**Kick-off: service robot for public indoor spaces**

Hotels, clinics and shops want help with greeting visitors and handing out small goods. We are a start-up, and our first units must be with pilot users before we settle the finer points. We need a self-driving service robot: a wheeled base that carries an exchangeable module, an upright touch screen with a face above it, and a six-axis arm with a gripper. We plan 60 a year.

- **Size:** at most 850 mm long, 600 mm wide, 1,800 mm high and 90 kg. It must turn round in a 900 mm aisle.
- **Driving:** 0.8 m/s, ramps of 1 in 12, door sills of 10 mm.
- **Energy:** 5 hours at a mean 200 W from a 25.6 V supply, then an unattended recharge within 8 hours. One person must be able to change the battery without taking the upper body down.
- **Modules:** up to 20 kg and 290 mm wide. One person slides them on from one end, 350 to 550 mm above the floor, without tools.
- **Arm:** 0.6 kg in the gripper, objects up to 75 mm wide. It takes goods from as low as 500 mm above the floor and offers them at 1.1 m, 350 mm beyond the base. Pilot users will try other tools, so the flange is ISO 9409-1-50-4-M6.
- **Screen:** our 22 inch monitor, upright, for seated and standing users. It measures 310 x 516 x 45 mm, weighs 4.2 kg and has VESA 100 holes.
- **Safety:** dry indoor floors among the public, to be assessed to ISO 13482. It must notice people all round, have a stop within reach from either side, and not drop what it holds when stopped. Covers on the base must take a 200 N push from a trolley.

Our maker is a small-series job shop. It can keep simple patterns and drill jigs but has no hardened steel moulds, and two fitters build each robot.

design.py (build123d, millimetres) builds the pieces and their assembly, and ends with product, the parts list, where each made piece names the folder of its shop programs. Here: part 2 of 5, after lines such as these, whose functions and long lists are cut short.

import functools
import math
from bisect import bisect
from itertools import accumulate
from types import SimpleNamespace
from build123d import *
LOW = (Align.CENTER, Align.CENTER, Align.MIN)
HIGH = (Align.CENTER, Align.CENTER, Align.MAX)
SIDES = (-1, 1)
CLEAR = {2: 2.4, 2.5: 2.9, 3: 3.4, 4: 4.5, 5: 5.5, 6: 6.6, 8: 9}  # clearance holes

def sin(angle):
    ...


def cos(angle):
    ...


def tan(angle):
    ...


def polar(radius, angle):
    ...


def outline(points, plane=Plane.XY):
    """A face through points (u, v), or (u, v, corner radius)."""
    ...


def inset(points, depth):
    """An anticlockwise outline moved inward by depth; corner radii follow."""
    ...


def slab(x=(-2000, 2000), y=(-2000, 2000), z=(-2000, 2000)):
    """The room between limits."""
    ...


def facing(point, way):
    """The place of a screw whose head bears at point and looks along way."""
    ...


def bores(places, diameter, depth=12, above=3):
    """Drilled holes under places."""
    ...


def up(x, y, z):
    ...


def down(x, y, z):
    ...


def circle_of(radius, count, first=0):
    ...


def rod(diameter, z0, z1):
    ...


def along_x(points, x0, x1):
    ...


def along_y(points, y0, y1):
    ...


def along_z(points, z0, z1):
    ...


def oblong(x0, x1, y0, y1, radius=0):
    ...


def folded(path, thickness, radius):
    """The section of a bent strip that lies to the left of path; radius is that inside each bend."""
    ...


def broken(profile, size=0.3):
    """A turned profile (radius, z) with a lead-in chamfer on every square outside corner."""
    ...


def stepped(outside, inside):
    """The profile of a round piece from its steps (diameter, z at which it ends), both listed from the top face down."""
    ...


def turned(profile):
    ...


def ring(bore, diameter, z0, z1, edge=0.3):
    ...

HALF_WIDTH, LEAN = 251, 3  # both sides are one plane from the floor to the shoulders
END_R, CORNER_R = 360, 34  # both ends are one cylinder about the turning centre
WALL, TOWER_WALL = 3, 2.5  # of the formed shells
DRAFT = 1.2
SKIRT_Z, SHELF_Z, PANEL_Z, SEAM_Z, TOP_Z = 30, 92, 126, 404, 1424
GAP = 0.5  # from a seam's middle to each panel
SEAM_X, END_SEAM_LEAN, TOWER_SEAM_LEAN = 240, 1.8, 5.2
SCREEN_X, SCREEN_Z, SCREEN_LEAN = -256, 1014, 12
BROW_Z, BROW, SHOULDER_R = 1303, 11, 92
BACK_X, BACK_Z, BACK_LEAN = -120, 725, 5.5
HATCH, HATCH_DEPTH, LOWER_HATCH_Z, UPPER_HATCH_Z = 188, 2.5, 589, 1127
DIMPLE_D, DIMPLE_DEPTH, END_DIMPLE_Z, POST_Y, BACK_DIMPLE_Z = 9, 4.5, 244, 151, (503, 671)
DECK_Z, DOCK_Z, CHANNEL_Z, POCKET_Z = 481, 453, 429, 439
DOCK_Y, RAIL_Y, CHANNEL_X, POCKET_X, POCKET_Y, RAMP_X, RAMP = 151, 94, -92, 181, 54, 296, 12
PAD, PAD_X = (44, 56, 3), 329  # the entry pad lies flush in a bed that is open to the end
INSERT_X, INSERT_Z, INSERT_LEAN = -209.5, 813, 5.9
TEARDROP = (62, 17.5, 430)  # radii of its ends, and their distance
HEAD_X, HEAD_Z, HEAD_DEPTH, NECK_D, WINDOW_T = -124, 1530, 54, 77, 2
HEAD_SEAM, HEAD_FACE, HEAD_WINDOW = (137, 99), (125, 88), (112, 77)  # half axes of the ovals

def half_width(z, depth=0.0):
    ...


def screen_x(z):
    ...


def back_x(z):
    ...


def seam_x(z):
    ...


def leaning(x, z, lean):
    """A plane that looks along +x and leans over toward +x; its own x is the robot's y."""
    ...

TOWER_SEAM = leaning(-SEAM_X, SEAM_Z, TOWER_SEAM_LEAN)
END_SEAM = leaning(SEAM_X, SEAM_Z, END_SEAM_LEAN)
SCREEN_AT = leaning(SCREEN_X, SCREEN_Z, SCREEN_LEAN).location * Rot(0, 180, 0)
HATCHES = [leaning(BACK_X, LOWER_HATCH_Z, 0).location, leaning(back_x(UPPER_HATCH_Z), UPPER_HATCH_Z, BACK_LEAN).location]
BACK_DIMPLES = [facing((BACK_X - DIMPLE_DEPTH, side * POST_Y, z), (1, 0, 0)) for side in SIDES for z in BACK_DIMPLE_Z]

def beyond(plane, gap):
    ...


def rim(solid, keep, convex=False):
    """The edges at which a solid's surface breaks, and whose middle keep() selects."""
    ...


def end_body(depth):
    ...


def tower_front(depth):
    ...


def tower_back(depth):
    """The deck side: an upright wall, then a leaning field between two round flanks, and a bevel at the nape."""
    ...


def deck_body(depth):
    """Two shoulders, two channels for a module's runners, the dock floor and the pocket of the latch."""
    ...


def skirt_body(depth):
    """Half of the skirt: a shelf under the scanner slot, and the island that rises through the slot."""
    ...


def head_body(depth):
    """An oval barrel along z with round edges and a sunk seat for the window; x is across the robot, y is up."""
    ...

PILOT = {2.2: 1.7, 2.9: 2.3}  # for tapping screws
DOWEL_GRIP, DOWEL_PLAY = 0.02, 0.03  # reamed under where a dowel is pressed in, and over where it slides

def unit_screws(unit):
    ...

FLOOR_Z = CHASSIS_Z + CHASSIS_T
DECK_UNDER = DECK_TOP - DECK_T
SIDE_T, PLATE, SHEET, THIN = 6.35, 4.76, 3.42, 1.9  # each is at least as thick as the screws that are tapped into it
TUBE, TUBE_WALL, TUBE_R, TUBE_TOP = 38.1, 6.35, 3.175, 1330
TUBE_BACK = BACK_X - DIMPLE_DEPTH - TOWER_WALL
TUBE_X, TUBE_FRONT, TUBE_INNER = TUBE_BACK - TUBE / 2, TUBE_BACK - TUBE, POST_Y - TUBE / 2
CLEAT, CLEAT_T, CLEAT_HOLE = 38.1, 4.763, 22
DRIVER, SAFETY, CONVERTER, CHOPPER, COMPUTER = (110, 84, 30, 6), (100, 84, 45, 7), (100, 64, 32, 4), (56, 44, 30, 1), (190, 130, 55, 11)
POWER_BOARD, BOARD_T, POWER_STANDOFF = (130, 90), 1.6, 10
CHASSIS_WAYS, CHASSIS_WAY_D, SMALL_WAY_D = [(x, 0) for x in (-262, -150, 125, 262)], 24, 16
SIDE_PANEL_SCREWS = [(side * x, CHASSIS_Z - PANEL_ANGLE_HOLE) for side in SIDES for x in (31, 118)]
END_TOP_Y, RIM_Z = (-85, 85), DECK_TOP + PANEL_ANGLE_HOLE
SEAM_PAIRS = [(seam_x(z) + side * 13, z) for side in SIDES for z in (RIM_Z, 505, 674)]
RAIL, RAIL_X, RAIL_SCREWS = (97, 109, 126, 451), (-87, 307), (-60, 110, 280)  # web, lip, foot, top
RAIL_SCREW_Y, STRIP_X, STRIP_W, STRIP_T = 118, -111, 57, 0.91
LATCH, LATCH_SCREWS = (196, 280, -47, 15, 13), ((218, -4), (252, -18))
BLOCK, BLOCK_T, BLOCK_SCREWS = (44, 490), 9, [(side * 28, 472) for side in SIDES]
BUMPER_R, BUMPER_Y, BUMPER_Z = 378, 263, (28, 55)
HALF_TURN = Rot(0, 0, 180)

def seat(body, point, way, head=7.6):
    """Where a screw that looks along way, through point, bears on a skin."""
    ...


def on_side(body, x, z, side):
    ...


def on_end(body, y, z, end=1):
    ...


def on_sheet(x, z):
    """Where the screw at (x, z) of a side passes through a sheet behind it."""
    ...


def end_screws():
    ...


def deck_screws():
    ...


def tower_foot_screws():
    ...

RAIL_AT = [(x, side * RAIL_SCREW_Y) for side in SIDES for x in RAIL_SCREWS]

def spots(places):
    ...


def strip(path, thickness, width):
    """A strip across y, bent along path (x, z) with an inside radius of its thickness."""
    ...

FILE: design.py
def make_bumper():
    z0, z1 = BUMPER_Z
    with BuildPart() as bumper:
        with BuildSketch(Plane.XY.offset(z0)):
            Circle(BUMPER_R)
            Rectangle(2 * BUMPER_R + 2, 2 * BUMPER_Y, mode=Mode.INTERSECT)
        extrude(amount=z1 - z0)
        fillet(bumper.edges().group_by(Axis.Z)[-1], 13)
        fillet(bumper.edges().group_by(Axis.Z)[0], 6)
        add(slab(x=(GAP / 2, BUMPER_R + 1)), mode=Mode.INTERSECT)
        add(skirt_body(0), mode=Mode.SUBTRACT)
    return bumper.part


def make_side_panel():
    def corner(z):
        return on_sheet(SEAM_X - GAP + (z - SEAM_Z) * tan(END_SEAM_LEAN), z)

    (x0, v0), (x1, v1) = corner(PANEL_Z), corner(SEAM_Z - GAP)
    with BuildPart() as panel:
        with BuildSketch():
            Polygon((-x0, v0), (x0, v0), (x1, v1), (-x1, v1), align=None)
            with Locations(*[on_sheet(x, z) for x, z in SIDE_PANEL_SCREWS]):
                Circle(CLEAR[4] / 2, mode=Mode.SUBTRACT)
        extrude(amount=WALL)
    return panel.part


def make_end_panel():
    with BuildPart() as panel:
        add(end_body(0) & slab(z=(PANEL_Z, SEAM_Z - GAP)) & beyond(END_SEAM, GAP))
        add(end_body(WALL), mode=Mode.SUBTRACT)
        add(bores(end_screws(), CLEAR[4]), mode=Mode.SUBTRACT)
    return panel.part


def deck_top_screws():
    return [up(x, y, CHANNEL_Z) for x, y in RAIL_AT] + [up(x, y, POCKET_Z) for x, y in LATCH_SCREWS]


LATCH_WAY = up(189, -30, POCKET_Z)


def make_deck_cover():
    with BuildPart() as cover:
        add(deck_body(0) & slab(x=(BACK_X + GAP, END_R + 10), z=(SEAM_Z + GAP, DECK_Z + 10)))
        add(deck_body(WALL), mode=Mode.SUBTRACT)
        add(bores(deck_screws() + deck_top_screws(), CLEAR[4], 6) + bores([LATCH_WAY], 6, 6), mode=Mode.SUBTRACT)
    return cover.part


def make_dock_rail():
    web, lip, foot, top = RAIL
    half = (RAIL_X[1] - RAIL_X[0]) / 2
    with BuildPart() as rail:
        add(along_x(folded([(lip, top - CHANNEL_Z), (web, top - CHANNEL_Z), (web, 0), (foot, 0)], THIN, THIN), -half, half))
        add(bores([up(x - RAIL_SCREWS[1], RAIL_SCREW_Y, THIN) for x in RAIL_SCREWS], CLEAR[4]), mode=Mode.SUBTRACT)
    return rail.part


def make_wear_strip():
    with BuildPart() as wear:
        with BuildSketch():
            add(outline(oblong(STRIP_X, POCKET_X - 4, -STRIP_W / 2, STRIP_W / 2, 2)))
        extrude(amount=STRIP_T)
    return wear.part


def make_latch():
    x0, x1, y0, y1, height = LATCH
    with BuildPart() as latch:
        add(along_z([(x0, y0, 3), (x1 - 34, y0, 6), (x1 - 14, y0 + 12, 8), (x1, y0 + 12, 3), (x1, -14, 2), (x1 - 18, -9), (x1 - 18, 5), (x1 - 6, 8), (x1 - 6, y1, 2), (x0, y1, 3)], 0, height))
        with Locations((x1 - 14, -2, height / 2)):
            Box(8, 18, 5)  # the claw
        add(bores([up(x, y, height) for x, y in LATCH_SCREWS], CLEAR[4], height), mode=Mode.SUBTRACT)
    return latch.part


def make_entry_pad():
    with BuildPart() as pad:
        with BuildSketch():
            RectangleRounded(*PAD[:2], 7)
        extrude(amount=PAD[2])
    return pad.part


def make_end_block():
    half, top = BLOCK
    with BuildPart() as block:
        with BuildSketch():
            add(outline([(-half, DOCK_Z + 1), (half, DOCK_Z + 1), (half, top, 7), (-half, top, 7)]))
        extrude(amount=BLOCK_T)
        add(bores([down(y, z, 0) for y, z in BLOCK_SCREWS], PILOT[2.9], BLOCK_T - 1.5), mode=Mode.SUBTRACT)
    return block.part


# ---------------------------------------------------------------- tower and head

ARM_Y, ARM_Z, FOOT_D, FOOT_PCD = -6, 1132, 95, 86
ARM_PLATE, ARM_PLATE_T = (340, 120), 9.53
TOWER_PLATE_Z, CAMERA_Z, SCREEN_BOLT_Z, BRIDGE_BOLT_Z = (490, 690), 1289, (965, 1035), (1313, 1323)
ARM_BOLT_Z = (ARM_Z - 45, ARM_Z + 45)
SCREEN, SCREEN_BEZEL, SCREEN_DEPTH, VESA = (302, 508), 4, 45, 100  # the back has VESA 100
VESA_SCREWS = [down(x * VESA / 2, y * VESA / 2, -SCREEN_DEPTH - SHEET) for x in SIDES for y in SIDES]
APERTURES, MICROPHONE_Y, BROW_SLOT = ((44, 11), (24, 11), (-2, 22), (-35, 19)), 75, (100, 7)
CAMERA = (22, 112, 24)
SCREEN_WINDOW = (SCREEN[0] + 1, round((SCREEN[1] + 1) * cos(SCREEN_LEAN - TOWER_SEAM_LEAN), 1), 5.5)  # it and the slot are cut square to the seam
WINDOW_AT = leaning(SCREEN_X + TOWER_WALL / 2, SCREEN_Z - 0.25, TOWER_SEAM_LEAN).location
BROW_SLOT_AT = leaning(screen_x(BROW_Z) - 6, BROW_Z + 3, TOWER_SEAM_LEAN).location
SPEAKER_Z, SPEAKER, SPEAKER_PITCH, GRILLE_PITCH, GRILLE_D = 1276, 82, 70, 7.7, 4.5
SPEAKER_AT = leaning(back_x(SPEAKER_Z), SPEAKER_Z, BACK_LEAN).location
SPEAKER_SCREWS = [up(x * SPEAKER_PITCH / 2, y * SPEAKER_PITCH / 2, 0) for x in SIDES for y in SIDES]
HATCH_T, HATCH_SIZE, HATCH_OPENING, HATCH_CORNER, HATCH_PITCH = 2, 180, 150, 10, 166
HATCH_SCREWS = [up(x * HATCH_PITCH / 2, y * HATCH_PITCH / 2, HATCH_T - HATCH_DEPTH) for x in SIDES for y in SIDES]
INSERT_SCREWS = [(side * x, y) for x, y in ((15.5, -68), (68, 7), (47, 220), (16, 449), (12, 503)) for side in SIDES]
INSERT_RIM = [(24, -77, 10), (66, -42, 40), (66, -7, 4), (73, 1, 4), (73, 15, 10), (25, 456), (19, 511, 5)]
DISH, DISH_DEPTH = (85, 62), 11
STOP_HOLE, STOP_DISC, STOP_DISC_T = 16.2, 60, 0.8  # 16 mm panel button
TOP_SCREW_Y, TOP_SCREW_X, TOP_LEAN = 82, 7, TOWER_SEAM_LEAN + DRAFT
TOP_AT = Location((seam_x(TOP_Z), 0, TOP_Z), (0, TOP_LEAN, 0))
BRIDGE_X, BRIDGE_TOP, SHIM_T, NECK_WAY = (-12, 44), -TOWER_WALL - 0.55, 0.46, 20
NECK_TOP, NECK_WALL, NECK_BLEND = 1441, 3, 5
NECK_AT = TOP_AT * Pos((HEAD_X - seam_x(TOP_Z)) / cos(TOP_LEAN), 0, 0)
NECK_SCREWS = [NECK_AT * up(-7, side * 27, NECK_WALL + 1) for side in SIDES]
HEAD_AT = [Plane((HEAD_X, 0, HEAD_Z), x_dir=(0, way, 0), z_dir=(way, 0, 0)).location for way in SIDES]
HEAD_SCREW_Z, HEAD_LIP, HEAD_FRAME_Z = 5, 7, -14
HEAD_OPENING, NECK_OPENING = [half - HEAD_LIP for half in HEAD_WINDOW], NECK_D + 1
HEAD_FRAME_X = HEAD_SEAM[0] - TOWER_WALL - 0.9
HEAD_WAY = facing((0, NECK_TOP - HEAD_Z + SHEET, 6), (0, 1, 0))
HEAD_FOOT_SCREWS = [up(HEAD_X + x, side * 20, NECK_TOP + SHEET) for side in SIDES for x in (-20, 3)]
DISPLAY, DISPLAY_HOLES, DISPLAY_STANDOFF = (165, 100, 9.5), [(x * 63, y * 33) for x in SIDES for y in SIDES], 50
ISOLATOR_Z, ISOLATOR_H, ISOLATOR_PITCH = 610, 21, 44
COMPUTER_AT = Plane((TUBE_FRONT - PLATE, 0, 628), x_dir=(0, -1, 0), z_dir=(-1, 0, 0)).location


def insert_at(side, depth=0.0):
    """The frame of a teardrop on one side: y along it, z outward."""
    out = Vector(0, side * cos(LEAN), sin(LEAN))
    along = Vector(tan(INSERT_LEAN), -side * tan(LEAN), 1).normalized()
    return Plane(Vector(INSERT_X, side * half_width(INSERT_Z), INSERT_Z) - out * depth, x_dir=along.cross(out), z_dir=out).location


INSERT_DEPTH = TOWER_WALL + 0.3


def teardrop():
    big, small, length = TEARDROP
    turn = math.degrees(math.asin((big - small) / length))
    with BuildSketch() as drop:
        with BuildLine():
            a, b = Vector(polar(big, turn)), Vector(polar(small, turn)) + (0, length)
            Line(a, b)
            ThreePointArc(b, (0, length + small), (-b.X, b.Y))
            Line((-b.X, b.Y), (-a.X, a.Y))
            ThreePointArc((-a.X, a.Y), (0, -big), a)
        make_face()
    return drop.face()


def teardrop_opening(side):
    """Its ends run straight into the seam."""
    big, small, length = TEARDROP
    plan = teardrop() + outline([(0, -big), (-side * 7.6, -big), (-side * 1.4, length + small), (0, length + small)])
    return insert_at(side, 12) * Solid.extrude(plan.face(), (0, 0, 20))


def before_seam(place):
    return TOWER_SEAM.to_local_coords(place.position).Z < 0


@functools.cache
def tower_screws(front):
    """The screws of one shell: into the inserts, and into the frame."""
    body = (tower_front if front else tower_back)(0)
    inserts = [at for side in SIDES for x, y in INSERT_SCREWS if before_seam(at := insert_at(side) * Pos(x, y)) == front]
    sides = [on_side(body, x, z, side) for x, z in SEAM_PAIRS if (x < seam_x(z)) == front for side in SIDES]
    tops = [seat(body, (TOP_AT * Pos(-TOP_SCREW_X if front else TOP_SCREW_X, side * TOP_SCREW_Y)).position, Plane(TOP_AT).z_dir) for side in SIDES]
    others = [on_end(body, y, RIM_Z, -1) for y in END_TOP_Y] if front else BACK_DIMPLES + tower_foot_screws()
    return [seat(body, at.position, Plane(at).z_dir) for at in inserts], sides + tops + others


def on_chest(y, z):
    return facing((screen_x(z), y, z), (-cos(SCREEN_LEAN), 0, sin(SCREEN_LEAN)))


def microphone_holes():
    return [on_chest(side * MICROPHONE_Y + y, CAMERA_Z + 3 + z) for side in SIDES for y, z in [(0, 0), *circle_of(6, 6, 30)]]


def make_front_shell():
    with BuildPart() as shell:
        add(tower_front(0) & slab(z=(SEAM_Z + GAP, 1500)))
        add([tower_front(TOWER_WALL), beyond(TOWER_SEAM, -GAP / 2), *map(teardrop_opening, SIDES)], mode=Mode.SUBTRACT)
        with BuildSketch(WINDOW_AT):
            RectangleRounded(*SCREEN_WINDOW)
        extrude(amount=45, both=True, mode=Mode.SUBTRACT)
        with BuildSketch(BROW_SLOT_AT):
            SlotOverall(*BROW_SLOT)
        extrude(amount=20, both=True, mode=Mode.SUBTRACT)
        add([hole for y, d in APERTURES for hole in bores([on_chest(y, CAMERA_Z)], d, 5, 1)] + bores(microphone_holes(), 2, 5, 1), mode=Mode.SUBTRACT)
        add(bores(sum(tower_screws(True), []), CLEAR[4], 6), mode=Mode.SUBTRACT)
    return shell.part


def grille():
    steps = [(q, r) for q in range(-5, 6) for r in range(-5, 6) if 3 <= max(abs(q), abs(r), abs(q + r)) <= 5]
    return [SPEAKER_AT * Pos((q + r / 2) * GRILLE_PITCH, r * GRILLE_PITCH * sin(60)) for q, r in steps]


def back_holes():
    """Diameters and places of all that is drilled in the back shell, except the grille."""
    return {
        CLEAR[4]: sum(tower_screws(False), []),
        CLEAR[3]: [at * screw for at in HATCHES for screw in HATCH_SCREWS] + [SPEAKER_AT * screw for screw in SPEAKER_SCREWS] + [facing((BACK_X, y, z), (1, 0, 0)) for y, z in BLOCK_SCREWS],
        CLEAR[5]: [screw * Pos(0, 0, -NECK_WALL - 1) for screw in NECK_SCREWS],
        NECK_WAY: [NECK_AT],
    }


def make_back_shell():
    with BuildPart() as shell:
        add(tower_back(0) & slab(z=(SEAM_Z + GAP, 1500)) & beyond(TOWER_SEAM, GAP / 2))
        add([tower_back(TOWER_WALL), *map(teardrop_opening, SIDES)], mode=Mode.SUBTRACT)
        for at in HATCHES:
            with BuildSketch(leaning(at.position.X, at.position.Z, BACK_LEAN)):
                RectangleRounded(HATCH_OPENING, HATCH_OPENING, HATCH_CORNER)
            extrude(amount=20, both=True, mode=Mode.SUBTRACT)
        add([hole for d, places in back_holes().items() for hole in bores(places, d, 6)] + bores(grille(), GRILLE_D, 6), mode=Mode.SUBTRACT)
    return shell.part

@functools.cache
def insert_body(depth):
    """A flat roof that follows the draft of both shells, with the dish of the stop button."""
    with BuildPart() as roof:
        add(along_y([(-100, -100 * tan(DRAFT) - depth), (0, -depth), (100, -100 * tan(DRAFT) - depth), (100, -40), (-100, -40)], -100, 540))
        slope = (DISH[0] - DISH[1]) / 2 / DISH_DEPTH
        floor = DISH[1] / 2 + depth * (math.hypot(1, slope) - slope)
        add(Solid.make_cone(floor, floor + 20 * slope, 20, Plane.XY.offset(-DISH_DEPTH - depth)), mode=Mode.SUBTRACT)
    return roof.solid()


def insert_outline():
    return [*INSERT_RIM, *[(-p[0], *p[1:]) for p in reversed(INSERT_RIM)]]


def make_teardrop_insert():
    with BuildPart() as insert:
        add(insert_body(0) & along_z(insert_outline(), -30, 5))
        add(insert_body(TOWER_WALL), mode=Mode.SUBTRACT)
        add(bores([up(x, y, 0) for x, y in INSERT_SCREWS], CLEAR[4]) + bores([up(0, 0, -DISH_DEPTH)], STOP_HOLE), mode=Mode.SUBTRACT)
    return insert.part


def make_stop_body():
    with BuildPart() as body:
        add(turned(stepped([11, (21, 0), (16, -15)], [(12.2, 2), 0])))
        with Locations((0, 0, -15)):
            Box(10, 11, 16, align=HIGH)  # contact block
    return body.part


def make_stop_head():
    return turned([(0, 7), (6, 7), (6, 15), (12.5, 15, 1), (12.5, 26, 5), (0, 27)])


def make_hatch(arm=False):
    with BuildPart() as hatch:
        with BuildSketch():
            RectangleRounded(HATCH_SIZE, HATCH_SIZE, 7)
            with Locations(*spots(HATCH_SCREWS)):
                Circle(CLEAR[3] / 2, mode=Mode.SUBTRACT)
            if arm:
                with Locations((ARM_Y, ARM_Z - UPPER_HATCH_Z)):
                    Circle(FOOT_D / 2 + 1, mode=Mode.SUBTRACT)
        extrude(amount=HATCH_T)
    return hatch.part


def make_arm_hatch():
    return make_hatch(arm=True)


def make_hatch_frame():
    with BuildPart() as frame:
        with BuildSketch():
            RectangleRounded(HATCH_SIZE - 2, HATCH_SIZE - 2, 7)
            RectangleRounded(HATCH_OPENING + 3, HATCH_OPENING + 3, HATCH_CORNER + 1.5, mode=Mode.SUBTRACT)
            with Locations(*spots(HATCH_SCREWS)):
                Circle(1.5, mode=Mode.SUBTRACT)
        extrude(amount=SHEET)
    return frame.part


def make_speaker():
    with BuildPart() as speaker:
        add(along_z(oblong(-SPEAKER / 2, SPEAKER / 2, -SPEAKER / 2, SPEAKER / 2, 6), -4, 0))
        add(turned([(0, -4), (39, -4), (22, -18), (26, -18), (26, -32), (0, -32)]))
        add(turned([(0, 1), (38, 1), (38, -1), (11, -13), (0, -9)]), mode=Mode.SUBTRACT)
        add(bores(SPEAKER_SCREWS, 3, 4), mode=Mode.SUBTRACT)
    return speaker.part


def tube_holes():
    """The tapped holes of a tower tube, which stands on the z axis: those in its sides serve left and right."""
    def face(way, heights, across=(0,)):
        return [facing(Vector(way) * TUBE / 2 + Vector(0, y, z - FLOOR_Z), way) for z in heights for y in across]

    return {
        4: face((1, 0, 0), BACK_DIMPLE_Z) + face((-1, 0, 0), [CAMERA_Z]),
        5: face((-1, 0, 0), TOWER_PLATE_Z) + [at for side in SIDES for at in face((0, side, 0), SCREEN_BOLT_Z + BRIDGE_BOLT_Z)],
        6: face((-1, 0, 0), (FLOOR_Z + CLEAT_HOLE, DECK_UNDER - CLEAT_HOLE), (-8, 8)) + face((1, 0, 0), ARM_BOLT_Z),
    }


def make_tower_tube():
    with BuildPart() as tube:
        with BuildSketch():
            RectangleRounded(TUBE, TUBE, TUBE_R)
            Rectangle(TUBE - 2 * TUBE_WALL, TUBE - 2 * TUBE_WALL, mode=Mode.SUBTRACT)
        extrude(amount=TUBE_TOP - FLOOR_Z)
        add([hole for d, places in tube_holes().items() for hole in bores(places, d, TUBE_WALL + 1)], mode=Mode.SUBTRACT)
    return tube.part


def cross_plate(z0, z1, thickness, holes, windows=()):
    """A plate across both tubes; its x is the robot's y, its y the height."""
    with BuildPart() as plate:
        with BuildSketch():
            add(outline(oblong(-POST_Y - 14, POST_Y + 14, z0, z1, 6)))
            for window in windows:
                add(outline(window), mode=Mode.SUBTRACT)
            for d, points in holes.items():
                with Locations(*points):
                    Circle(d / 2, mode=Mode.SUBTRACT)
        extrude(amount=thickness)
    return plate.part


def on_tubes(heights):
    return [(side * POST_Y, z) for side in SIDES for z in heights]


def make_tower_plate():
    """Its window opens the computer's plugs to the service hatch."""
    computer = [(p.Y, p.Z) for p in ((COMPUTER_AT * screw).position for screw in unit_screws(COMPUTER))]
    isolator = [(side * ISOLATOR_PITCH / 2, ISOLATOR_Z) for side in SIDES]
    return cross_plate(TOWER_PLATE_Z[0] - 14, TOWER_PLATE_Z[1] + 14, PLATE, {CLEAR[5]: on_tubes(TOWER_PLATE_Z), 4: computer + isolator}, [oblong(-105, 105, 494, 562, 12)])


def make_isolator():
    with BuildPart() as switch:
        add(along_z(oblong(-28, 28, -28, 28, 6), 0, ISOLATOR_H))
        with Locations((0, 0, ISOLATOR_H)):
            Cylinder(16, 5, align=LOW)
            Box(9, 36, 14, align=LOW)
        add(bores([up(side * ISOLATOR_PITCH / 2, 0, ISOLATOR_H) for side in SIDES], CLEAR[4], ISOLATOR_H), mode=Mode.SUBTRACT)
    return switch.part


def make_arm_plate():
    foot = [(ARM_Y + y, ARM_Z + z) for y, z in circle_of(FOOT_PCD / 2, 4, 45)]
    windows = [oblong(side * 95 - 32, side * 95 + 32, ARM_Z - 36, ARM_Z + 36, 14) for side in SIDES]
    return cross_plate(ARM_Z - ARM_PLATE[1] / 2, ARM_Z + ARM_PLATE[1] / 2, ARM_PLATE_T, {CLEAR[6]: on_tubes(ARM_BOLT_Z), CLEAR[5]: foot, 40: [(ARM_Y, ARM_Z)]}, windows)


def make_camera_bar():
    return cross_plate(CAMERA_Z - 12, CAMERA_Z + 12, SHEET, {CLEAR[4]: on_tubes([CAMERA_Z]), CLEAR[3]: [(side * 22.5, CAMERA_Z) for side in SIDES]})


def make_depth_camera():
    """Its back lies on z = 0; x is the robot's y."""
    depth, width, height = CAMERA
    with BuildPart() as camera:
        add(along_z(oblong(-width / 2, width / 2, -height / 2, height / 2, 8), -depth, 0))
        for y, d in APERTURES:
            with Locations((y, 0, -depth)):
                Cylinder(d / 2 + 0.5, 1.5, align=HIGH)
        with Locations((0, height / 2, -depth + 9)):
            Box(96, 9, 12, align=(Align.CENTER, Align.MIN, Align.CENTER))  # thermal array
        add(bores([up(side * 22.5, 0, 0) for side in SIDES], 3, 7), mode=Mode.SUBTRACT)
    return camera.part


def make_screen():
    width, height = SCREEN
    with BuildPart() as screen:
        with BuildSketch():
            RectangleRounded(width, height, 5)
        extrude(amount=-3)
        with BuildSketch(Plane.XY.offset(-3)):
            RectangleRounded(width + 2 * SCREEN_BEZEL, height + 2 * SCREEN_BEZEL, 3)
        extrude(amount=-16)
        with BuildSketch(Plane.XY.offset(-19)):
            RectangleRounded(220, 300, 10)
        extrude(amount=19 - SCREEN_DEPTH)
        add(bores([Pos(0, 0, SHEET) * screw for screw in VESA_SCREWS], 4, 9), mode=Mode.SUBTRACT)
    return screen.part


def on_inner_faces(heights, thickness):
    return [facing((TUBE_X, side * (TUBE_INNER - thickness), z), (0, -side, 0)) for side in SIDES for z in heights]


def make_screen_bracket():
    """In the frame of the screen."""
    back, front = -SCREEN_DEPTH - 86, -SCREEN_DEPTH
    with BuildPart() as bracket:
        add(Pos(0, 8, 0) * strip([(TUBE_INNER, back), (TUBE_INNER, front), (-TUBE_INNER, front), (-TUBE_INNER, back)], SHEET, 140))
        add(SCREEN_AT.inverse() * slab(x=(TUBE_BACK - 3, 0)), mode=Mode.SUBTRACT)
        add(bores(VESA_SCREWS, CLEAR[4]) + bores([SCREEN_AT.inverse() * at for at in on_inner_faces(SCREEN_BOLT_Z, SHEET)], CLEAR[5]), mode=Mode.SUBTRACT)
    return bracket.part


def top_screws(front):
    """In the frame of the tower's top."""
    return [TOP_AT.inverse() * at for at in tower_screws(front)[1][6:8]]


def make_neck_bridge():
    """In the frame of the tower's top."""
    half = [(TUBE_INNER, -120), (TUBE_INNER, BRIDGE_TOP - 36), (TUBE_INNER - 40, BRIDGE_TOP)]
    with BuildPart() as bridge:
        add(along_x(folded(half + [(-y, z) for y, z in reversed(half)], PLATE, PLATE), *BRIDGE_X))
        add(bores(top_screws(True) + top_screws(False) + [TOP_AT.inverse() * at for at in NECK_SCREWS], 4, 15) + bores([TOP_AT.inverse() * NECK_AT], NECK_WAY), mode=Mode.SUBTRACT)
        add(bores([TOP_AT.inverse() * at for at in on_inner_faces(BRIDGE_BOLT_Z, PLATE)], CLEAR[5]), mode=Mode.SUBTRACT)
    return bridge.part


def make_bridge_shim():
    """It fills the step between the drafted roofs of the two shells."""
    holes = {CLEAR[5]: spots(top_screws(False) + [TOP_AT.inverse() * at for at in NECK_SCREWS]), NECK_WAY + 1: spots([TOP_AT.inverse() * NECK_AT])}
    with BuildPart() as shim:
        with BuildSketch():
            add(outline(oblong(1, BRIDGE_X[1], -TOP_SCREW_Y - 6, TOP_SCREW_Y + 6, 3)))
            for d, points in holes.items():
                with Locations(*points):
                    Circle(d / 2, mode=Mode.SUBTRACT)
        extrude(amount=SHIM_T)
    return shim.part


def make_neck():
    with BuildPart() as neck:
        with Locations((HEAD_X, 0, NECK_TOP)):
            Cylinder(NECK_D / 2, 40, align=HIGH)
        add(NECK_AT * slab((-60, 60), (-60, 60), (-50, 0)))
        fillet(rim(neck.solid(), lambda p: abs(math.hypot(p.X - HEAD_X, p.Y) - NECK_D / 2) < 0.1 and p.Z < NECK_TOP - 1), NECK_BLEND)
        add(Pos(HEAD_X, 0) * rod(NECK_D + NECK_BLEND, 1400, 1500) & NECK_AT * slab(z=(0, 100)), mode=Mode.INTERSECT)
        add([slab((HEAD_X - GAP / 2, HEAD_X + GAP / 2), (side * (NECK_D / 2 - GAP), side * NECK_D)) for side in SIDES], mode=Mode.SUBTRACT)
        add(Pos(HEAD_X, 0) * rod(NECK_D - 2 * NECK_WALL, 1400, 1500) & NECK_AT * slab(z=(NECK_WALL + 1, 100)), mode=Mode.SUBTRACT)
        for at in HEAD_FOOT_SCREWS:
            add(Pos(at.position.X, at.position.Y) * rod(9, 1400, NECK_TOP) & NECK_AT * slab(z=(1, 100)))
        add(bores(NECK_SCREWS, CLEAR[4]) + bores([NECK_AT], NECK_WAY, 6, 8) + bores(HEAD_FOOT_SCREWS, PILOT[2.9], 15), mode=Mode.SUBTRACT)
    return neck.part


@functools.cache
def head_screws():
    return [seat(head_body(0), (side * HEAD_SEAM[0], 0, HEAD_SCREW_Z), (side, 0, 0), 5.7) for side in SIDES]


def make_head_shell():
    with BuildPart() as shell:
        add(head_body(0) & slab(z=(GAP / 2, HEAD_DEPTH + 1)))
        add(head_body(TOWER_WALL), mode=Mode.SUBTRACT)
        with BuildSketch(Plane.XY.offset(HEAD_DEPTH)):
            Ellipse(*HEAD_OPENING)
        extrude(amount=-8, mode=Mode.SUBTRACT)
        add(bores([facing((0, -HEAD_SEAM[1], 0), (0, -1, 0))], NECK_OPENING, 12) + bores(head_screws(), CLEAR[3], 6), mode=Mode.SUBTRACT)
    return shell.part


def make_head_window():
    with BuildPart() as window:
        with BuildSketch():
            Ellipse(*HEAD_WINDOW)
        extrude(amount=WINDOW_T)
    return window.part


def make_head_frame():
    """In the frame of the face: a plate that carries the display, with an ear for each side and a foot on the neck."""
    foot, z = NECK_TOP - HEAD_Z, HEAD_FRAME_Z
    ears = [at * screw for at in (Location(), Rot(0, 180, 0)) for screw in head_screws()]
    with BuildPart() as frame:
        add(along_z([(-28, -60), (28, -60), (28, -42, 6), (72, -42, 6), (100, -8, 10), (110, -8), (110, 8), (100, 8, 10), (72, 42, 6), (-72, 42, 6), (-100, 8, 10), (-110, 8), (-110, -8), (-100, -8, 10), (-72, -42, 6), (-28, -42, 6)], z, z + SHEET))
        add(strip([(-HEAD_FRAME_X, 10), (-HEAD_FRAME_X, z), (HEAD_FRAME_X, z), (HEAD_FRAME_X, 10)], SHEET, 16))
        add(along_x(folded([(foot, 26), (foot, z), (-50, z)], SHEET, SHEET), -28, 28))
        add(bores(ears, 3, 8) + bores([up(x, y, z + SHEET) for x, y in DISPLAY_HOLES], CLEAR[3]), mode=Mode.SUBTRACT)
        add(bores([HEAD_AT[0].inverse() * at for at in HEAD_FOOT_SCREWS], CLEAR[3]) + bores([HEAD_WAY], SMALL_WAY_D, 6), mode=Mode.SUBTRACT)
    return frame.part


def make_display():
    with BuildPart() as display:
        Box(*DISPLAY, align=LOW)
        add(bores([down(x, y, 0) for x, y in DISPLAY_HOLES], 3, 7), mode=Mode.SUBTRACT)
    return display.part


# ---------------------------------------------------------------- axes and outer shape of the arm

SHOULDER_X, UPPER_ARM, FOREARM, WRIST = 66, 212, 208, 150
SHOULDER_POSE = 121
SKIN, JOINT_GAP = 2, 0.5
# Each axis turns so far to both sides of the stretched arm. In other poses the controller keeps the arm off the tower and off itself.
RANGES = {"base": 165, "shoulder": 122, "elbow": 122, "forearm": 165, "wrist": 110, "flange": 175}
STRETCHED = {"shoulder": SHOULDER_POSE, "elbow": -SHOULDER_POSE, "wrist": -90}
BESIDE_TOWER = {"shoulder": {"base": 90}}

J2 = Vector(SHOULDER_X, ARM_Y, ARM_Z)
UPPER_WAY = Vector(cos(SHOULDER_POSE), 0, -sin(SHOULDER_POSE))
J3 = J2 + UPPER_WAY * UPPER_ARM
J5 = J3 + Vector(FOREARM, 0, 0)
FLANGE = J5 + Vector(0, 0, WRIST)
# Each lobe has x along its link from a pitch joint, and z along that joint toward its cap.
SHOULDER_AT = Plane(J2, x_dir=(-1, 0, 0), z_dir=(0, 1, 0)).location
UPPER_AT = Plane(J2, x_dir=UPPER_WAY, z_dir=(0, -1, 0)).location
ELBOW_AT = Plane(J3, x_dir=(1, 0, 0), z_dir=(0, -1, 0)).location
FOREARM_AT = Plane(J5, x_dir=(-1, 0, 0), z_dir=(0, 1, 0)).location
WRIST_AT = Plane(J5, x_dir=(0, 0, 1), z_dir=(0, -1, 0)).location
FAR_LOBE = Location((UPPER_ARM, 0, 0), (0, 180, 0))  # the upper arm's second lobe, in the frame of its first

# Rows: x, half width, inner z, widest z, outer z, inner fullness, outer fullness (2 is an ellipse).
SHOULDER_ROWS = ((0, 45, -22, 22, 60, 6, 2.3), (22, 46, -16, 21, 60, 4, 2.3), (46, 47, -12, 17, 58, 2.6, 2.2), (60, 47, -22, 11, 54, 2.2, 2.1), (73, 47, -43, 3, 49, 2, 2), (86, 47.5, -47.5, 0, 47.5, 2, 2))
UPPER_ROWS = ((0, 44, -22, 26, 60, 6, 2.8), (30, 43, -14, 26, 60, 4, 2.8), (60, 42, -8, 26, 60, 2.8, 2.8), (80, 42, -14, 25, 60, 2.5, 2.8), (94, 42, -18, 24, 59, 2.4, 2.7))
FAR_ROWS = ((0, 40, -22, 24, 60, 6, 2.8), (30, 40, -14, 24, 60, 4, 2.8), (60, 40, -8, 25, 60, 2.8, 2.8), (80, 40, -14, 25, 60, 2.5, 2.8), (94, 40, -18, 24, 59, 2.4, 2.7))
ELBOW_ROWS = ((0, 39, -22, 23, 62, 6, 2), (22, 38, -16, 23, 61, 4, 2), (44, 37, -8, 21, 58, 2.6, 2), (60, 35, -17, 16, 52, 2.1, 2), (72, 34, -29, 8, 42, 2, 2), (86, 34, -34, 0, 34, 2, 2))
FOREARM_ROWS = ((0, 37, -22, 24, 59, 6, 2.5), (18, 37, -16, 23, 59, 4, 2.5), (38, 37, -13, 17, 53, 2.6, 2.2), (51, 36, -25, 9, 46, 2.1, 2.1), (64, 35.5, -34, 2, 38, 2, 2), (80, 35.5, -35.5, 0, 35.5, 2, 2))
WRIST_ROWS = ((0, 36, -22, 20, 53, 6, 2), (20, 35, -15, 20, 53, 4, 2), (40, 35, -10, 19, 53, 2.6, 2), (52, 35, -23, 13, 50, 2.2, 2), (64, 36, -34, 5, 43, 2, 2), (78, 36.5, -36.5, 0, 36.5, 2, 2))
UPPER_END, WAIST_R, WAIST = 20, 38, 22  # the end of each lobe of the upper arm, and the capsule between them
# Past its joint plane a lobe keeps only a wedge (tip, half angle), which its neighbour never enters.
FOLD_WEDGE, WRIST_WEDGE = (55.5, 58), (42, 66)
ELBOW_WAIST = ((86, 34), (96, 35), (110, 35.5), (FOREARM - FOREARM_ROWS[-1][0] - 2 * JOINT_GAP, 35.5))
WRIST_WAIST = ((78, 36.5), (120, 36.5))


def section(x, half, z0, mid, z1, n0, n1):
    """The outline of a lobe across x: two superellipses that meet at its widest line."""
    edges = []
    for high, power in ((z1 - mid, n1), (z0 - mid, n0)):
        turns = [k * math.pi / 400 for k in range(401)]
        fine = [Vector(x, half * math.copysign(abs(math.cos(t)) ** (2 / power), math.cos(t)), mid + high * (abs(math.sin(t)) ** (2 / power) if 0 < t < 3.14 else 0)) for t in turns]
        run = [0, *accumulate((b - a).length for a, b in zip(fine, fine[1:]))]
        spots = [(bisect(run, s := run[-1] * k / 10) - 1, s) for k in range(1, 10)]
        points = [fine[0], *(fine[i] + (fine[i + 1] - fine[i]) * ((s - run[i]) / (run[i + 1] - run[i])) for i, s in spots), fine[-1]]
        ways = [Vector(0, 0, way * high).normalized() * (run[-1] / 10) for way in (1, -1)]
        edges.append(Edge.make_spline(points, ways, parameters=list(range(11)), scale=False))
    return Wire(edges)


def even(rows, count=26):
    """Rows at even steps, on curves that pass through the given ones and never overshoot them."""
    steps = [math.hypot(b[0] - a[0], b[1] - a[1]) for a, b in zip(rows, rows[1:])]
    rates = [[(v - u) / h for u, v in zip(a, b)] for a, b, h in zip(rows, rows[1:], steps)]
    slopes = [rates[0], *([2 * p * q / (p + q) if p * q > 0 else 0 for p, q in zip(a, b)] for a, b in zip(rates, rates[1:])), rates[-1]]
    out = []
    for i in range(count):
        s, k = i * sum(steps) / (count - 1), 0
        while k < len(steps) - 1 and s > steps[k]:
            s, k = s - steps[k], k + 1
        t, h = s / steps[k], steps[k]
        out.append([(1 + 2 * t) * (1 - t) ** 2 * a + t * (1 - t) ** 2 * h * p + t * t * (3 - 2 * t) * b + t * t * (t - 1) * h * q for a, b, p, q in zip(rows[k], rows[k + 1], slopes[k], slopes[k + 1])])
    return out


def lobe(rows, wall=0.0, end=0):
    """A link from the round barrel of its pitch joint along x; with wall, the room inside it."""
    def slope(k, i):
        a, b = rows[max(k - 1, 0)], rows[min(k + 1, len(rows) - 1)]
        return wall * math.hypot(1, (b[i] - a[i]) / (b[0] - a[0]))

    laid = [(r[0], r[1] - slope(k, 1), r[2] + slope(k, 2), r[3], r[4] - slope(k, 4), *r[5:]) for k, r in enumerate(rows)]
    shares = (0.1, 0.25, 0.4, 0.55, 0.7, 0.82, 0.92, 0.98)
    _, half, z0, mid, z1, n0, n1 = laid[0]
    barrel = [(-half * (s := math.sqrt(1 - f * f)), half * f, z0, mid, mid + (z1 - mid) * (1 - s**n1) ** (1 / n1), n0, n1) for f in shares]
    x, half, z0, mid, z1, n0, n1 = laid[-1]
    if end:
        laid += [(x + (end - wall) * (1 - f**2.6) ** (1 / 2.6), half * f, mid + (z0 - mid) * f, mid, mid + (z1 - mid) * f, n0, n1) for f in reversed(shares)]
    elif wall:
        laid[-1] = (x + 0.5, *laid[-1][1:])
    return Solid.make_loft([section(*row) for row in even(barrel + laid)])


def scoop(wedge, wall):
    """The room that a lobe leaves to its neighbour."""
    tip, half = wedge
    x, y = polar(70, half)
    return along_z(inset([(-70, -y), (tip + x, -y), (tip, 0, 14), (tip + x, y), (-70, y)], -wall), -80, JOINT_GAP + wall)


@functools.cache
def link_body(rows, wedge, wall):
    return lobe(rows, wall).cut(scoop(wedge, wall))


@functools.cache
def upper_body(wall):
    r, half = WAIST_R - wall, WAIST + WAIST_R - wall
    waist = Location((UPPER_ARM / 2, 0, 0), (0, 90, 0)) * turned([(0, -half), (r, -half, r), (r, half, r), (0, half)])
    whole = waist.fuse(lobe(UPPER_ROWS, wall, UPPER_END)).fuse(FAR_LOBE * lobe(FAR_ROWS, wall, UPPER_END))
    return whole.cut(scoop(FOLD_WEDGE, wall)).cut(FAR_LOBE * scoop(FOLD_WEDGE, wall))


# ---------------------------------------------------------------- joint cartridges
# The output face is z = 0 and the motor lies toward -z. The large size serves J1 to J3, the small J4 to J6.

LARGE = SimpleNamespace(
    name="Large", d=62, flange=68, can=55, mount=61.5, hub=40, hub_pcd=31, hub_screw=4, seal=47, bracket=12.7,
    bearing=(25, 41), cup=43, cup_pilot=11, cup_pcd=18.5, cup_screw=3, spline=60, spline_pcd=54, spline_pilot=48, spline_z=(-24.5, -29.5),
    stator=50, stack_z=(-40.5, -50.5), gap=35, rotor=26, poles=20, slots=18, windings=3, ratio=120, rated=24, peak=37,
)
SMALL = SimpleNamespace(
    name="Small", d=52, flange=58, can=45, mount=51.5, hub=32, hub_pcd=24, hub_screw=3, seal=37, bracket=6.35,
    bearing=(20, 36), cup=35, cup_pilot=10, cup_pcd=15, cup_screw=2.5, spline=50, spline_pcd=44, spline_pilot=38, spline_z=(-23.5, -28),
    stator=40, stack_z=(-41.5, -49.5), gap=25.5, rotor=17, poles=14, slots=12, windings=3.6, ratio=100, rated=5.4, peak=19,
)
JOINT_SPEED = 120
SPIGOT_D, SPIGOT_L, DOWEL = 16, 2, (3, 8)
NIP = 0.15  # hub and housing are so much short, so that their screws clamp even the narrowest rings of the roller bearing
BOND = 0.03  # play of a seat that is filled with retaining compound
CAP_Z, CAP_BACK, SEAL_Z, CRB_Z, CUP_Z = -4.5, -8, -7, (-9, -17), -20
PLATE_Z, MOUNT_Z, ROTOR_Z, CAN_Z, BRAKE_Z = -35.5, -38.5, (-39.5, -51.5), (-54.5, -59.5), -67.5
ROTOR_BEARING, FRONT_BEARING_Z, SHAFT_BORE, GENERATOR_BORE = (12, 21, 5), -37, 8.5, 11
JOURNAL = ROTOR_BEARING[0] + 0.01  # m5
WAVE_WASHER = (17, 20.6, 0.6)  # as fitted; it presses the rotor's bearings against the brake
BRAKE_D, BRAKE_PCD, BRAKE_SCREW_Z = 30, 26, BRAKE_Z + 2.2
BOARD_Z, BOARD_D, BOARD_BORE, BOARD_PCD = -70.5, 44, 10.4, 35.5
# On each face of the board a sensor reads the two tracks of a magnetic disc: above the board that of the rotor, below it that of the output.
DISC_D, DISC_T, SENSOR_R, SENSOR_H, SENSOR_GAP = 29, 1.5, 11.24, 0.9, 0.4
MOTOR_DISC_Z, OUTPUT_DISC_Z = BOARD_Z + SENSOR_H + SENSOR_GAP, BOARD_Z - BOARD_T - SENSOR_H - SENSOR_GAP
MOTOR_LEAD = (17.2, 235)  # radius and angle of its way through the can
# On the rim of the board: the holes for the leads that come in and go on, and the sockets, whose mouths look outward.
BUS_IN_R, BUS_OUT_R, BUS_ANGLES = 20.1, 17.2, {"AUX": 356, "VM": 7, "GND": 19, "VL": 29, "VB": 35, "CANH": 41, "CANL": 47}
POWER_HOLE_D, MOTOR_SOCKET, BRAKE_SOCKET = 1.8, (17.2, 270), (18.5, 150)
CABLE_TUBE, CABLE_TUBE_Z, LIP = (7.938, 0.7), (-2, OUTPUT_DISC_Z - DISC_T + 0.7), 0.8


def bolt_circle(pcd, count, z, first=0, place=up):
    return [place(x, y, z) for x, y in circle_of(pcd / 2, count, first)]


def hub_holes(size, z=0):
    return bolt_circle(size.hub_pcd, 4, z, 45)


def hub_dowel(size):
    return up(size.hub_pcd / 2, 0, 0)


def through_bolts(size, z=CAP_Z):
    return bolt_circle(size.spline_pcd, 6, z)


def mount_holes(size, z):
    return bolt_circle(size.mount, 4, z, 45, down)


def cup_screws(size, z=CUP_Z):
    return [at for k, at in enumerate(bolt_circle(size.cup_pcd, 8, z, 0, down)) if k % 4]


def cup_dowels(size, z=CUP_Z):
    """They are as thick as the screws between them."""
    return bolt_circle(size.cup_pcd, 2, z, 0, down)


def board_holes(z):
    return bolt_circle(BOARD_PCD, 3, z, 90, down)


def brake_screws(z):
    return bolt_circle(BRAKE_PCD, 2, z, 0, down)


def make_joint_hub(size):
    bore = size.bearing[0]
    with BuildPart() as hub:
        add(turned(stepped([SPIGOT_L, (SPIGOT_D - 0.04, 0), (size.hub, SEAL_Z), (bore + 5, CRB_Z[0]), (bore - 0.01, CRB_Z[1] + NIP), (size.cup_pilot - 0.01, CUP_Z + 0.5)], [8])))
        add(bores(hub_holes(size), size.hub_screw, -CRB_Z[0], 0) + bores([hub_dowel(size)], DOWEL[0] - DOWEL_GRIP, 5, 0), mode=Mode.SUBTRACT)
        add(bores(cup_screws(size, CRB_Z[1]), size.cup_screw, 7.5, 0) + bores(cup_dowels(size, CRB_Z[1]), size.cup_screw - DOWEL_GRIP, 5.5, 0), mode=Mode.SUBTRACT)
    return hub.part


def make_joint_cap(size):
    outer = size.bearing[1]
    with BuildPart() as cap:
        add(turned(stepped([CAP_Z, (size.d, CAP_BACK), (outer - 0.04, CRB_Z[0])], [(size.seal, SEAL_Z - 0.4), outer - 4.5])))
        add(bores(through_bolts(size), CLEAR[3]), mode=Mode.SUBTRACT)
    return cap.part


def make_joint_housing(size):
    outer = size.bearing[1]
    with BuildPart() as housing:
        add(turned(stepped([CAP_BACK - NIP, (size.d, size.spline_z[0])], [(outer, CRB_Z[1]), (outer - 4, CRB_Z[1] - 2), size.spline_pilot])))
        add(bores(through_bolts(size), CLEAR[3], 25), mode=Mode.SUBTRACT)
    return housing.part


def make_joint_plate(size):
    top, seat_z = size.spline_z[1], FRONT_BEARING_Z + ROTOR_BEARING[2] + WAVE_WASHER[2]
    with BuildPart() as plate:
        add(turned(stepped([top, (size.flange, PLATE_Z), (size.stator + 0.13, FRONT_BEARING_Z)], [(size.spline_pilot, top - 1), (WAVE_WASHER[0], seat_z), ROTOR_BEARING[1]])))
        add(bores(through_bolts(size, top), 3) + bores(mount_holes(size, PLATE_Z), 3), mode=Mode.SUBTRACT)
    return plate.part


def make_motor_can(size):
    with BuildPart() as can:
        add(turned(stepped([PLATE_Z, (size.flange, MOUNT_Z), (size.can - 0.04, CAN_Z[1])], [(size.stator + 0.05, size.stack_z[1]), (size.stator - 1.6, CAN_Z[0]), ROTOR_BEARING[1]])))
        add(bores(mount_holes(size, MOUNT_Z), CLEAR[3], 4, 0) + bores(board_holes(CAN_Z[1]), 2.5, 5.5) + bores(brake_screws(CAN_Z[1]), 2, 5.5), mode=Mode.SUBTRACT)
        add(bores([down(*polar(*MOTOR_LEAD), CAN_Z[1])], 4, 5.5), mode=Mode.SUBTRACT)
    return can.part


def make_rotor_shaft(size):
    rotor, journal = ROTOR_Z, JOURNAL
    steps = [(GENERATOR_BORE - BOND, size.spline_z[1]), (journal, FRONT_BEARING_Z), (14.5, rotor[0] + 1), (size.rotor + 2, rotor[0]), (size.rotor - BOND, rotor[1]), (14.5, CAN_Z[0]), (journal, MOTOR_DISC_Z)]
    return turned(stepped([size.spline_z[0], *steps], [SHAFT_BORE]))


def make_cable_tube():
    return ring(CABLE_TUBE[0] - 2 * CABLE_TUBE[1], CABLE_TUBE[0], *CABLE_TUBE_Z, 0)


def make_tube_lip():
    """It lines the mouth of the cable tube, which is z = 0, and rounds its edge."""
    r = (CABLE_TUBE[0] - BOND) / 2 - CABLE_TUBE[1]
    return turned([(r - 0.3, 5), (r - 0.3, -LIP, 0.7), (CABLE_TUBE[0] / 2, -LIP), (CABLE_TUBE[0] / 2, 0), (r, 0), (r, 5)])


def make_joint_seal(size):
    """As moulded: its lip is stretched over the hub, and its jacket squeezed in the cap."""
    hub, jacket = size.hub / 2, size.seal / 2 + 0.1
    return turned([(jacket, CAP_Z), (hub + 1, CAP_Z), (hub - 0.3, CAP_Z - 1.5), (hub + 1.5, SEAL_Z), (jacket, SEAL_Z)])


def make_roller_ring(size, outer):
    """One ring of the crossed roller bearing; the rollers are a ridge on the inner one."""
    pitch, middle, roller = sum(size.bearing) / 4, sum(CRB_Z) / 2, 2.1
    back, track = size.bearing[outer] / 2, pitch + (0.25 if outer else -0.25)
    ridge = pitch + 0.25 * outer
    return turned(broken([(back, CRB_Z[0]), (back, CRB_Z[1]), (track, CRB_Z[1]), (track, middle - roller), (ridge + roller, middle), (track, middle + roller), (track, CRB_Z[0])]))


def make_circular_spline(size):
    z0, z1 = size.spline_z
    with BuildPart() as spline:
        add(turned(stepped([z0 + 0.9, (size.spline_pilot - 0.02, z0), (size.spline, z1), (size.spline_pilot - 0.02, z1 - 0.9)], [size.cup + 0.2])))
        add(bores(through_bolts(size, z0), CLEAR[3], 6, 0), mode=Mode.SUBTRACT)
    return spline.part


def make_flexspline(size):
    with BuildPart() as cup:
        add(turned(stepped([CRB_Z[1], (size.bearing[0] + 5, CUP_Z + 0.5), (size.cup, size.spline_z[1])], [(size.cup_pilot, CUP_Z), size.cup - 1])))
        add(bores(cup_screws(size), CLEAR[size.cup_screw], 4, 0) + bores(cup_dowels(size), size.cup_screw + DOWEL_PLAY, 4, 0), mode=Mode.SUBTRACT)
    return cup.part


def make_wave_generator(size):
    (z0, z1), r = size.spline_z, size.cup / 2 - 0.6
    with BuildPart() as generator:
        add(ring(GENERATOR_BORE, 2 * r, z1, z0))
        add([ring(2 * r - 7, 2 * r - 2.4, z, z + 1.6, 0) for z in (z0 - 0.8, z1 - 0.8)], mode=Mode.SUBTRACT)  # its thin ball bearing
    return generator.part


def make_stator_stack(size):
    with BuildPart() as stack:
        add(ring(size.gap, size.stator, *size.stack_z, 0))
        with Locations((0, 0, sum(size.stack_z) / 2)), PolarLocations(size.gap / 2, size.slots):
            Box(2.4, 1.2, size.stack_z[0] - size.stack_z[1], mode=Mode.SUBTRACT)
    return stack.part


def make_end_winding(size):
    inner, outer = size.gap + 2.6, size.stator - 3.2
    with BuildPart() as winding:
        add(ring(inner, outer, 0, size.windings, 0.6))
        with Locations((0, 0, size.windings)), PolarLocations((inner + outer) / 4, size.slots):
            Box(outer - inner, 0.8, 1.5 * size.windings, mode=Mode.SUBTRACT)
    return winding.part


def make_motor_rotor(size):
    outer = size.gap - 1
    with BuildPart() as rotor:
        add(ring(size.rotor, outer, *ROTOR_Z, 0))
        with Locations((0, 0, sum(ROTOR_Z) / 2)), PolarLocations(outer / 2, size.poles):
            Box(4, 0.5, 14, mode=Mode.SUBTRACT)  # between the magnets
    return rotor.part


def make_ball_ring(outer):
    """The balls are drawn as a bead in the outer ring, which runs in the inner ring's track."""
    bore, outside, width = ROTOR_BEARING
    with BuildPart() as race:
        add(ring(15, outside, 0, width) if outer else ring(bore, 14.9, 0, width))
        with Locations((0, 0, width / 2)):
            Torus((bore + outside) / 4, 1.1 if outer else 1.15, mode=Mode.ADD if outer else Mode.SUBTRACT)
    return race.part


def make_brake():
    with BuildPart() as brake:
        add(turned(stepped([CAN_Z[1], (BRAKE_D, BRAKE_Z)], [(19, CAN_Z[1] - 1.3), (23, CAN_Z[1] - 2.9), 15])))
        add(bores(brake_screws(BRAKE_Z), CLEAR[2]) + bores(brake_screws(BRAKE_SCREW_Z), 4.4, 0), mode=Mode.SUBTRACT)
    return brake.part


def make_brake_disc():
    return turned(stepped([CAN_Z[1], (14.5, CAN_Z[1] - 1.5), (22.6, CAN_Z[1] - 2.7), (14.5, MOTOR_DISC_Z + DISC_T)], [JOURNAL + BOND]))


def make_motor_disc():
    return ring(JOURNAL + BOND, DISC_D, MOTOR_DISC_Z, MOTOR_DISC_Z + DISC_T, 0.2)


def make_output_disc():
    """Its hub reaches into the board's bore."""
    return turned(stepped([BOARD_Z, (BOARD_BORE - 1, OUTPUT_DISC_Z), (DISC_D, OUTPUT_DISC_Z - DISC_T)], [8]))


def make_board_spacer():
    return ring(2.7, 4.5, 0, CAN_Z[1] - BOARD_Z, 0)


def on_board(radius, angle):
    """From the frame of the cartridge, which sees the board from below."""
    return tuple(round(v, 2) for v in polar(radius, 180 - angle))

def make_joint_board():
    with BuildPart() as board:
        with BuildSketch():
            Circle(BOARD_D / 2)
            Circle(BOARD_BORE / 2, mode=Mode.SUBTRACT)
            with Locations(*spots(board_holes(0))):
                Circle(1.35, mode=Mode.SUBTRACT)
            with Locations([on_board(radius, BUS_ANGLES[net]) for radius in (BUS_IN_R, BUS_OUT_R) for net in ("VM", "GND")]):
                Circle(POWER_HOLE_D / 2, mode=Mode.SUBTRACT)
        extrude(amount=BOARD_T)
    return board.part


# ---------------------------------------------------------------- the arm's skeleton

HUB_Z, WRIST_HUB_Z = 23, 25  # how far an output face reaches past the joint plane
J1_REACH, J4_REACH, J6_REACH = 85, 145, 140  # from J2, J3 and J5 to the output face
WEB_X, WEB_HALF, WEB_SCREW_Y, WEB_DOWEL_Y, WEB_DOWEL, NECK_HALF = 94, 20, 6.5, 15, (5, 20), 9
ELBOW_T, ELBOW_RING_D, ELBOW_ROUND_X, HUB_RIM = 9.525, 63, 68, 2
CUTTER_R, CABLE_WAY_D = 3.2, SPIGOT_D  # a plug passes the bush in either hole
CABLE_WAY_X = {"Shoulder bracket": 50, "Upper arm beam": 80, "Elbow bracket": 52, "Forearm bracket": 38, "Wrist bracket": 52}
SHELL_POSTS = [(42, side * 12) for side in SIDES]
UPPER_POSTS = [(48, side * 11) for side in SIDES]
HUB_POSTS = [(37, side * 12) for side in SIDES]
CAP_SCREW_ANGLES, SLEEVE_SCREW_ANGLES, CUFF_SCREW_ANGLES = (90, 180, 270), (-20, 20), (-60, 0, 60)
SHOULDER_HALF, CUFF_R = 21, 27
BUS_PLUG, HAND_PLUG, PLUG_X, PLUG_PAST_WAY = (24, 12, 10), (16, 8, 5), 31.5, 17  # plugs as length, width and height


def in_wall(size, thickness):
    """A size of cartridge, screwed to a wall of another thickness."""
    return SimpleNamespace(**{**vars(size), "bracket": thickness})


ELBOW_HUB, ELBOW_ROLL = in_wall(LARGE, ELBOW_T), in_wall(SMALL, ELBOW_T)
LEG_TOPS = {
    "Shoulder bracket": LARGE.bracket - MOUNT_Z - HUB_Z, "Upper arm beam": HUB_Z + LARGE.bracket, "Elbow bracket": HUB_Z + ELBOW_T,
    "Forearm bracket": SMALL.bracket - MOUNT_Z - WRIST_HUB_Z, "Wrist bracket": WRIST_HUB_Z + SMALL.bracket,
}


def pitch_joint(z):
    """A cartridge in the frame of the lobe that houses it."""
    return Location((0, 0, -z), (180, 0, 0))


def roll_joint(x, way):
    """A cartridge along a link, its output at x looking along way; its dowel lies toward -z."""
    return Plane((x, 0, 0), x_dir=(0, 0, -1), z_dir=(way, 0, 0)).location


J1_IN, J2_IN, J3_IN = roll_joint(J1_REACH, -1), pitch_joint(HUB_Z), FAR_LOBE * pitch_joint(HUB_Z)
J4_IN, J5_IN, J6_IN = roll_joint(J4_REACH, 1), pitch_joint(WRIST_HUB_Z), roll_joint(J6_REACH, 1)
J4_OUT = roll_joint(FOREARM - J4_REACH, -1)
J1_AT, J2_AT, J3_AT, J4_AT, J5_AT, J6_AT = SHOULDER_AT * J1_IN, SHOULDER_AT * J2_IN, UPPER_AT * J3_IN, ELBOW_AT * J4_IN, FOREARM_AT * J5_IN, WRIST_AT * J6_IN
CAN_TURNS = {"forearm": HALF_TURN, "flange": HALF_TURN}  # these boards have their leads on the side of the leg
FOOT_FACE, FOOT_BACK = J1_REACH - SHOULDER_ROWS[-1][0] - 2 * JOINT_GAP, TUBE_BACK + ARM_PLATE_T - SHOULDER_X + J1_REACH


def hub_seat(size, at):
    """What a bracket needs where it lies on a hub: pilot, dowel hole and screw holes."""
    top = size.bracket
    return [at * hole for hole in bores([up(0, 0, top)], SPIGOT_D, top + 1, 1) + bores([Pos(0, 0, top) * hub_dowel(size)], DOWEL[0] + DOWEL_PLAY, top + 1, 1) + bores(hub_holes(size, top), CLEAR[size.hub_screw], top + 1, 1)]


def can_seat(size, at):
    """What a bracket needs where it holds a motor can."""
    back = MOUNT_Z - size.bracket
    return [at * hole for hole in [rod(size.can, back - 0.01, MOUNT_Z + 1)] + bores(mount_holes(size, back), CLEAR[3], size.bracket + 1, 0.01)]


def rim_screws(at, size, radius, angles):
    """Radial places on the ring that holds a can."""
    return [at * facing((*polar(radius, a), MOUNT_Z - size.bracket / 2), (*polar(1, a), 0)) for a in angles]


ELBOW_PADS = rim_screws(J4_IN, ELBOW_ROLL, ELBOW_RING_D / 2, SLEEVE_SCREW_ANGLES)
WRIST_PADS = rim_screws(J6_IN, SMALL, SMALL.flange / 2, SLEEVE_SCREW_ANGLES)


def cuff_screws(radius):
    return [J4_OUT * facing((*polar(radius, a), SMALL.bracket / 2), (*polar(1, a), 0)) for a in CUFF_SCREW_ANGLES]


def leg(radius, half, start, end):
    """The plan of a leg: round about the joint, then straight to half at start, and on to end."""
    turn = math.degrees(math.acos(radius / math.hypot(start, half)) + math.atan2(half, start))
    x, y = polar(radius, turn)
    with BuildSketch() as sketch:
        Circle(radius)
        Polygon((x, -y), (start, -half), (end, -half), (end, half), (start, half), (x, y), align=None)
    return sketch.face()


def foot(half, top):
    """The face of a bracket's foot on a hub, as (y, z)."""
    return [(half, top), (-half, top), (-half, -half, half), (half, -half, half)]


def leg_holes(z, posts, way_x):
    return bores([up(x, y, z) for x, y in posts], 3.2, 13) + bores([up(way_x, 0, z)], CABLE_WAY_D, 13)


def make_shoulder_bracket():
    z0, t = -MOUNT_Z - HUB_Z, LARGE.bracket
    with BuildPart() as bracket:
        extrude(Pos(0, 0, z0) * leg(LARGE.flange / 2, SHOULDER_HALF, 64, J1_REACH), t, dir=(0, 0, 1))
        add(along_x(foot(SHOULDER_HALF, z0 + t), J1_REACH - t, J1_REACH))
        add(can_seat(LARGE, J2_IN) + hub_seat(LARGE, J1_IN) + leg_holes(z0 + t, SHELL_POSTS, CABLE_WAY_X["Shoulder bracket"]), mode=Mode.SUBTRACT)
        add(bores(rim_screws(J2_IN, LARGE, LARGE.flange / 2, CAP_SCREW_ANGLES), 2.5, 8), mode=Mode.SUBTRACT)
    return bracket.part


def on_web(y, z):
    return [down(WEB_X + LARGE.bracket / 2, side * y, z) for side in SIDES]


def make_upper_beam():
    t, bottom = LARGE.bracket, MOUNT_Z + HUB_Z
    with BuildPart() as beam:
        extrude(Pos(0, 0, HUB_Z) * leg(LARGE.hub / 2 + HUB_RIM, WEB_HALF, 88, WEB_X + t), t, dir=(0, 0, 1))
        add(slab((WEB_X, WEB_X + t), (-WEB_HALF, WEB_HALF), (bottom, HUB_Z)))
        add(hub_seat(LARGE, UPPER_AT.inverse() * J2_AT) + leg_holes(HUB_Z + t, UPPER_POSTS, CABLE_WAY_X["Upper arm beam"]), mode=Mode.SUBTRACT)
        add(bores(on_web(WEB_SCREW_Y, bottom), 5, 16, 0) + bores(on_web(WEB_DOWEL_Y, bottom), WEB_DOWEL[0] - DOWEL_GRIP, WEB_DOWEL[1] / 2 + 1, 0), mode=Mode.SUBTRACT)
        with Locations(*[at * down(0, 0, -WEB_DOWEL[1] / 2 - 1) for at in on_web(WEB_DOWEL_Y, bottom)]):
            Cone((WEB_DOWEL[0] - DOWEL_GRIP) / 2, 0, 0.3 * WEB_DOWEL[0], align=(Align.CENTER, Align.CENTER, Align.MIN), mode=Mode.SUBTRACT)  # the drill's point
    return beam.part


def make_upper_ring():
    """In the frame of the far lobe."""
    z0, t = -MOUNT_Z - HUB_Z, LARGE.bracket
    with BuildPart() as plate:
        extrude(Pos(0, 0, z0) * leg(LARGE.flange / 2, WEB_HALF, 96, UPPER_ARM - WEB_X + 2), t, dir=(0, 0, 1))
        add(can_seat(LARGE, J2_IN), mode=Mode.SUBTRACT)
        for y, d in ((WEB_SCREW_Y, CLEAR[5]), (WEB_DOWEL_Y, WEB_DOWEL[0] + DOWEL_PLAY)):
            add(bores([FAR_LOBE * at for at in on_web(y, -z0 - t)], d, t), mode=Mode.SUBTRACT)
        add(bores(rim_screws(J2_IN, LARGE, LARGE.flange / 2, CAP_SCREW_ANGLES), 2.5, 8), mode=Mode.SUBTRACT)
    return plate.part


def make_elbow_bracket():
    """From the hub of the elbow to the ring that holds the roll joint; its end is cut round to pass into the sleeve."""
    half, face = LARGE.hub / 2 + HUB_RIM, J4_REACH + MOUNT_Z
    with BuildPart() as bracket:
        with BuildSketch(Plane.XY.offset(HUB_Z)):
            Circle(half)
            add(outline(oblong(0, ELBOW_ROUND_X, -half, half)))
        extrude(amount=ELBOW_T)
        with BuildSketch(Plane.YZ.offset(ELBOW_ROUND_X)):
            Circle(ELBOW_RING_D / 2)
            add(outline(oblong(-half, half, HUB_Z, HUB_Z + ELBOW_T)), mode=Mode.INTERSECT)
        extrude(amount=face - ELBOW_ROUND_X)
        add(J4_IN * rod(ELBOW_RING_D, MOUNT_Z - ELBOW_T, MOUNT_Z))
        add(hub_seat(ELBOW_HUB, ELBOW_AT.inverse() * J3_AT) + can_seat(ELBOW_ROLL, J4_IN) + leg_holes(HUB_Z + ELBOW_T, HUB_POSTS, CABLE_WAY_X["Elbow bracket"]), mode=Mode.SUBTRACT)
        add(bores(ELBOW_PADS, 2.5, 10), mode=Mode.SUBTRACT)
    return bracket.part
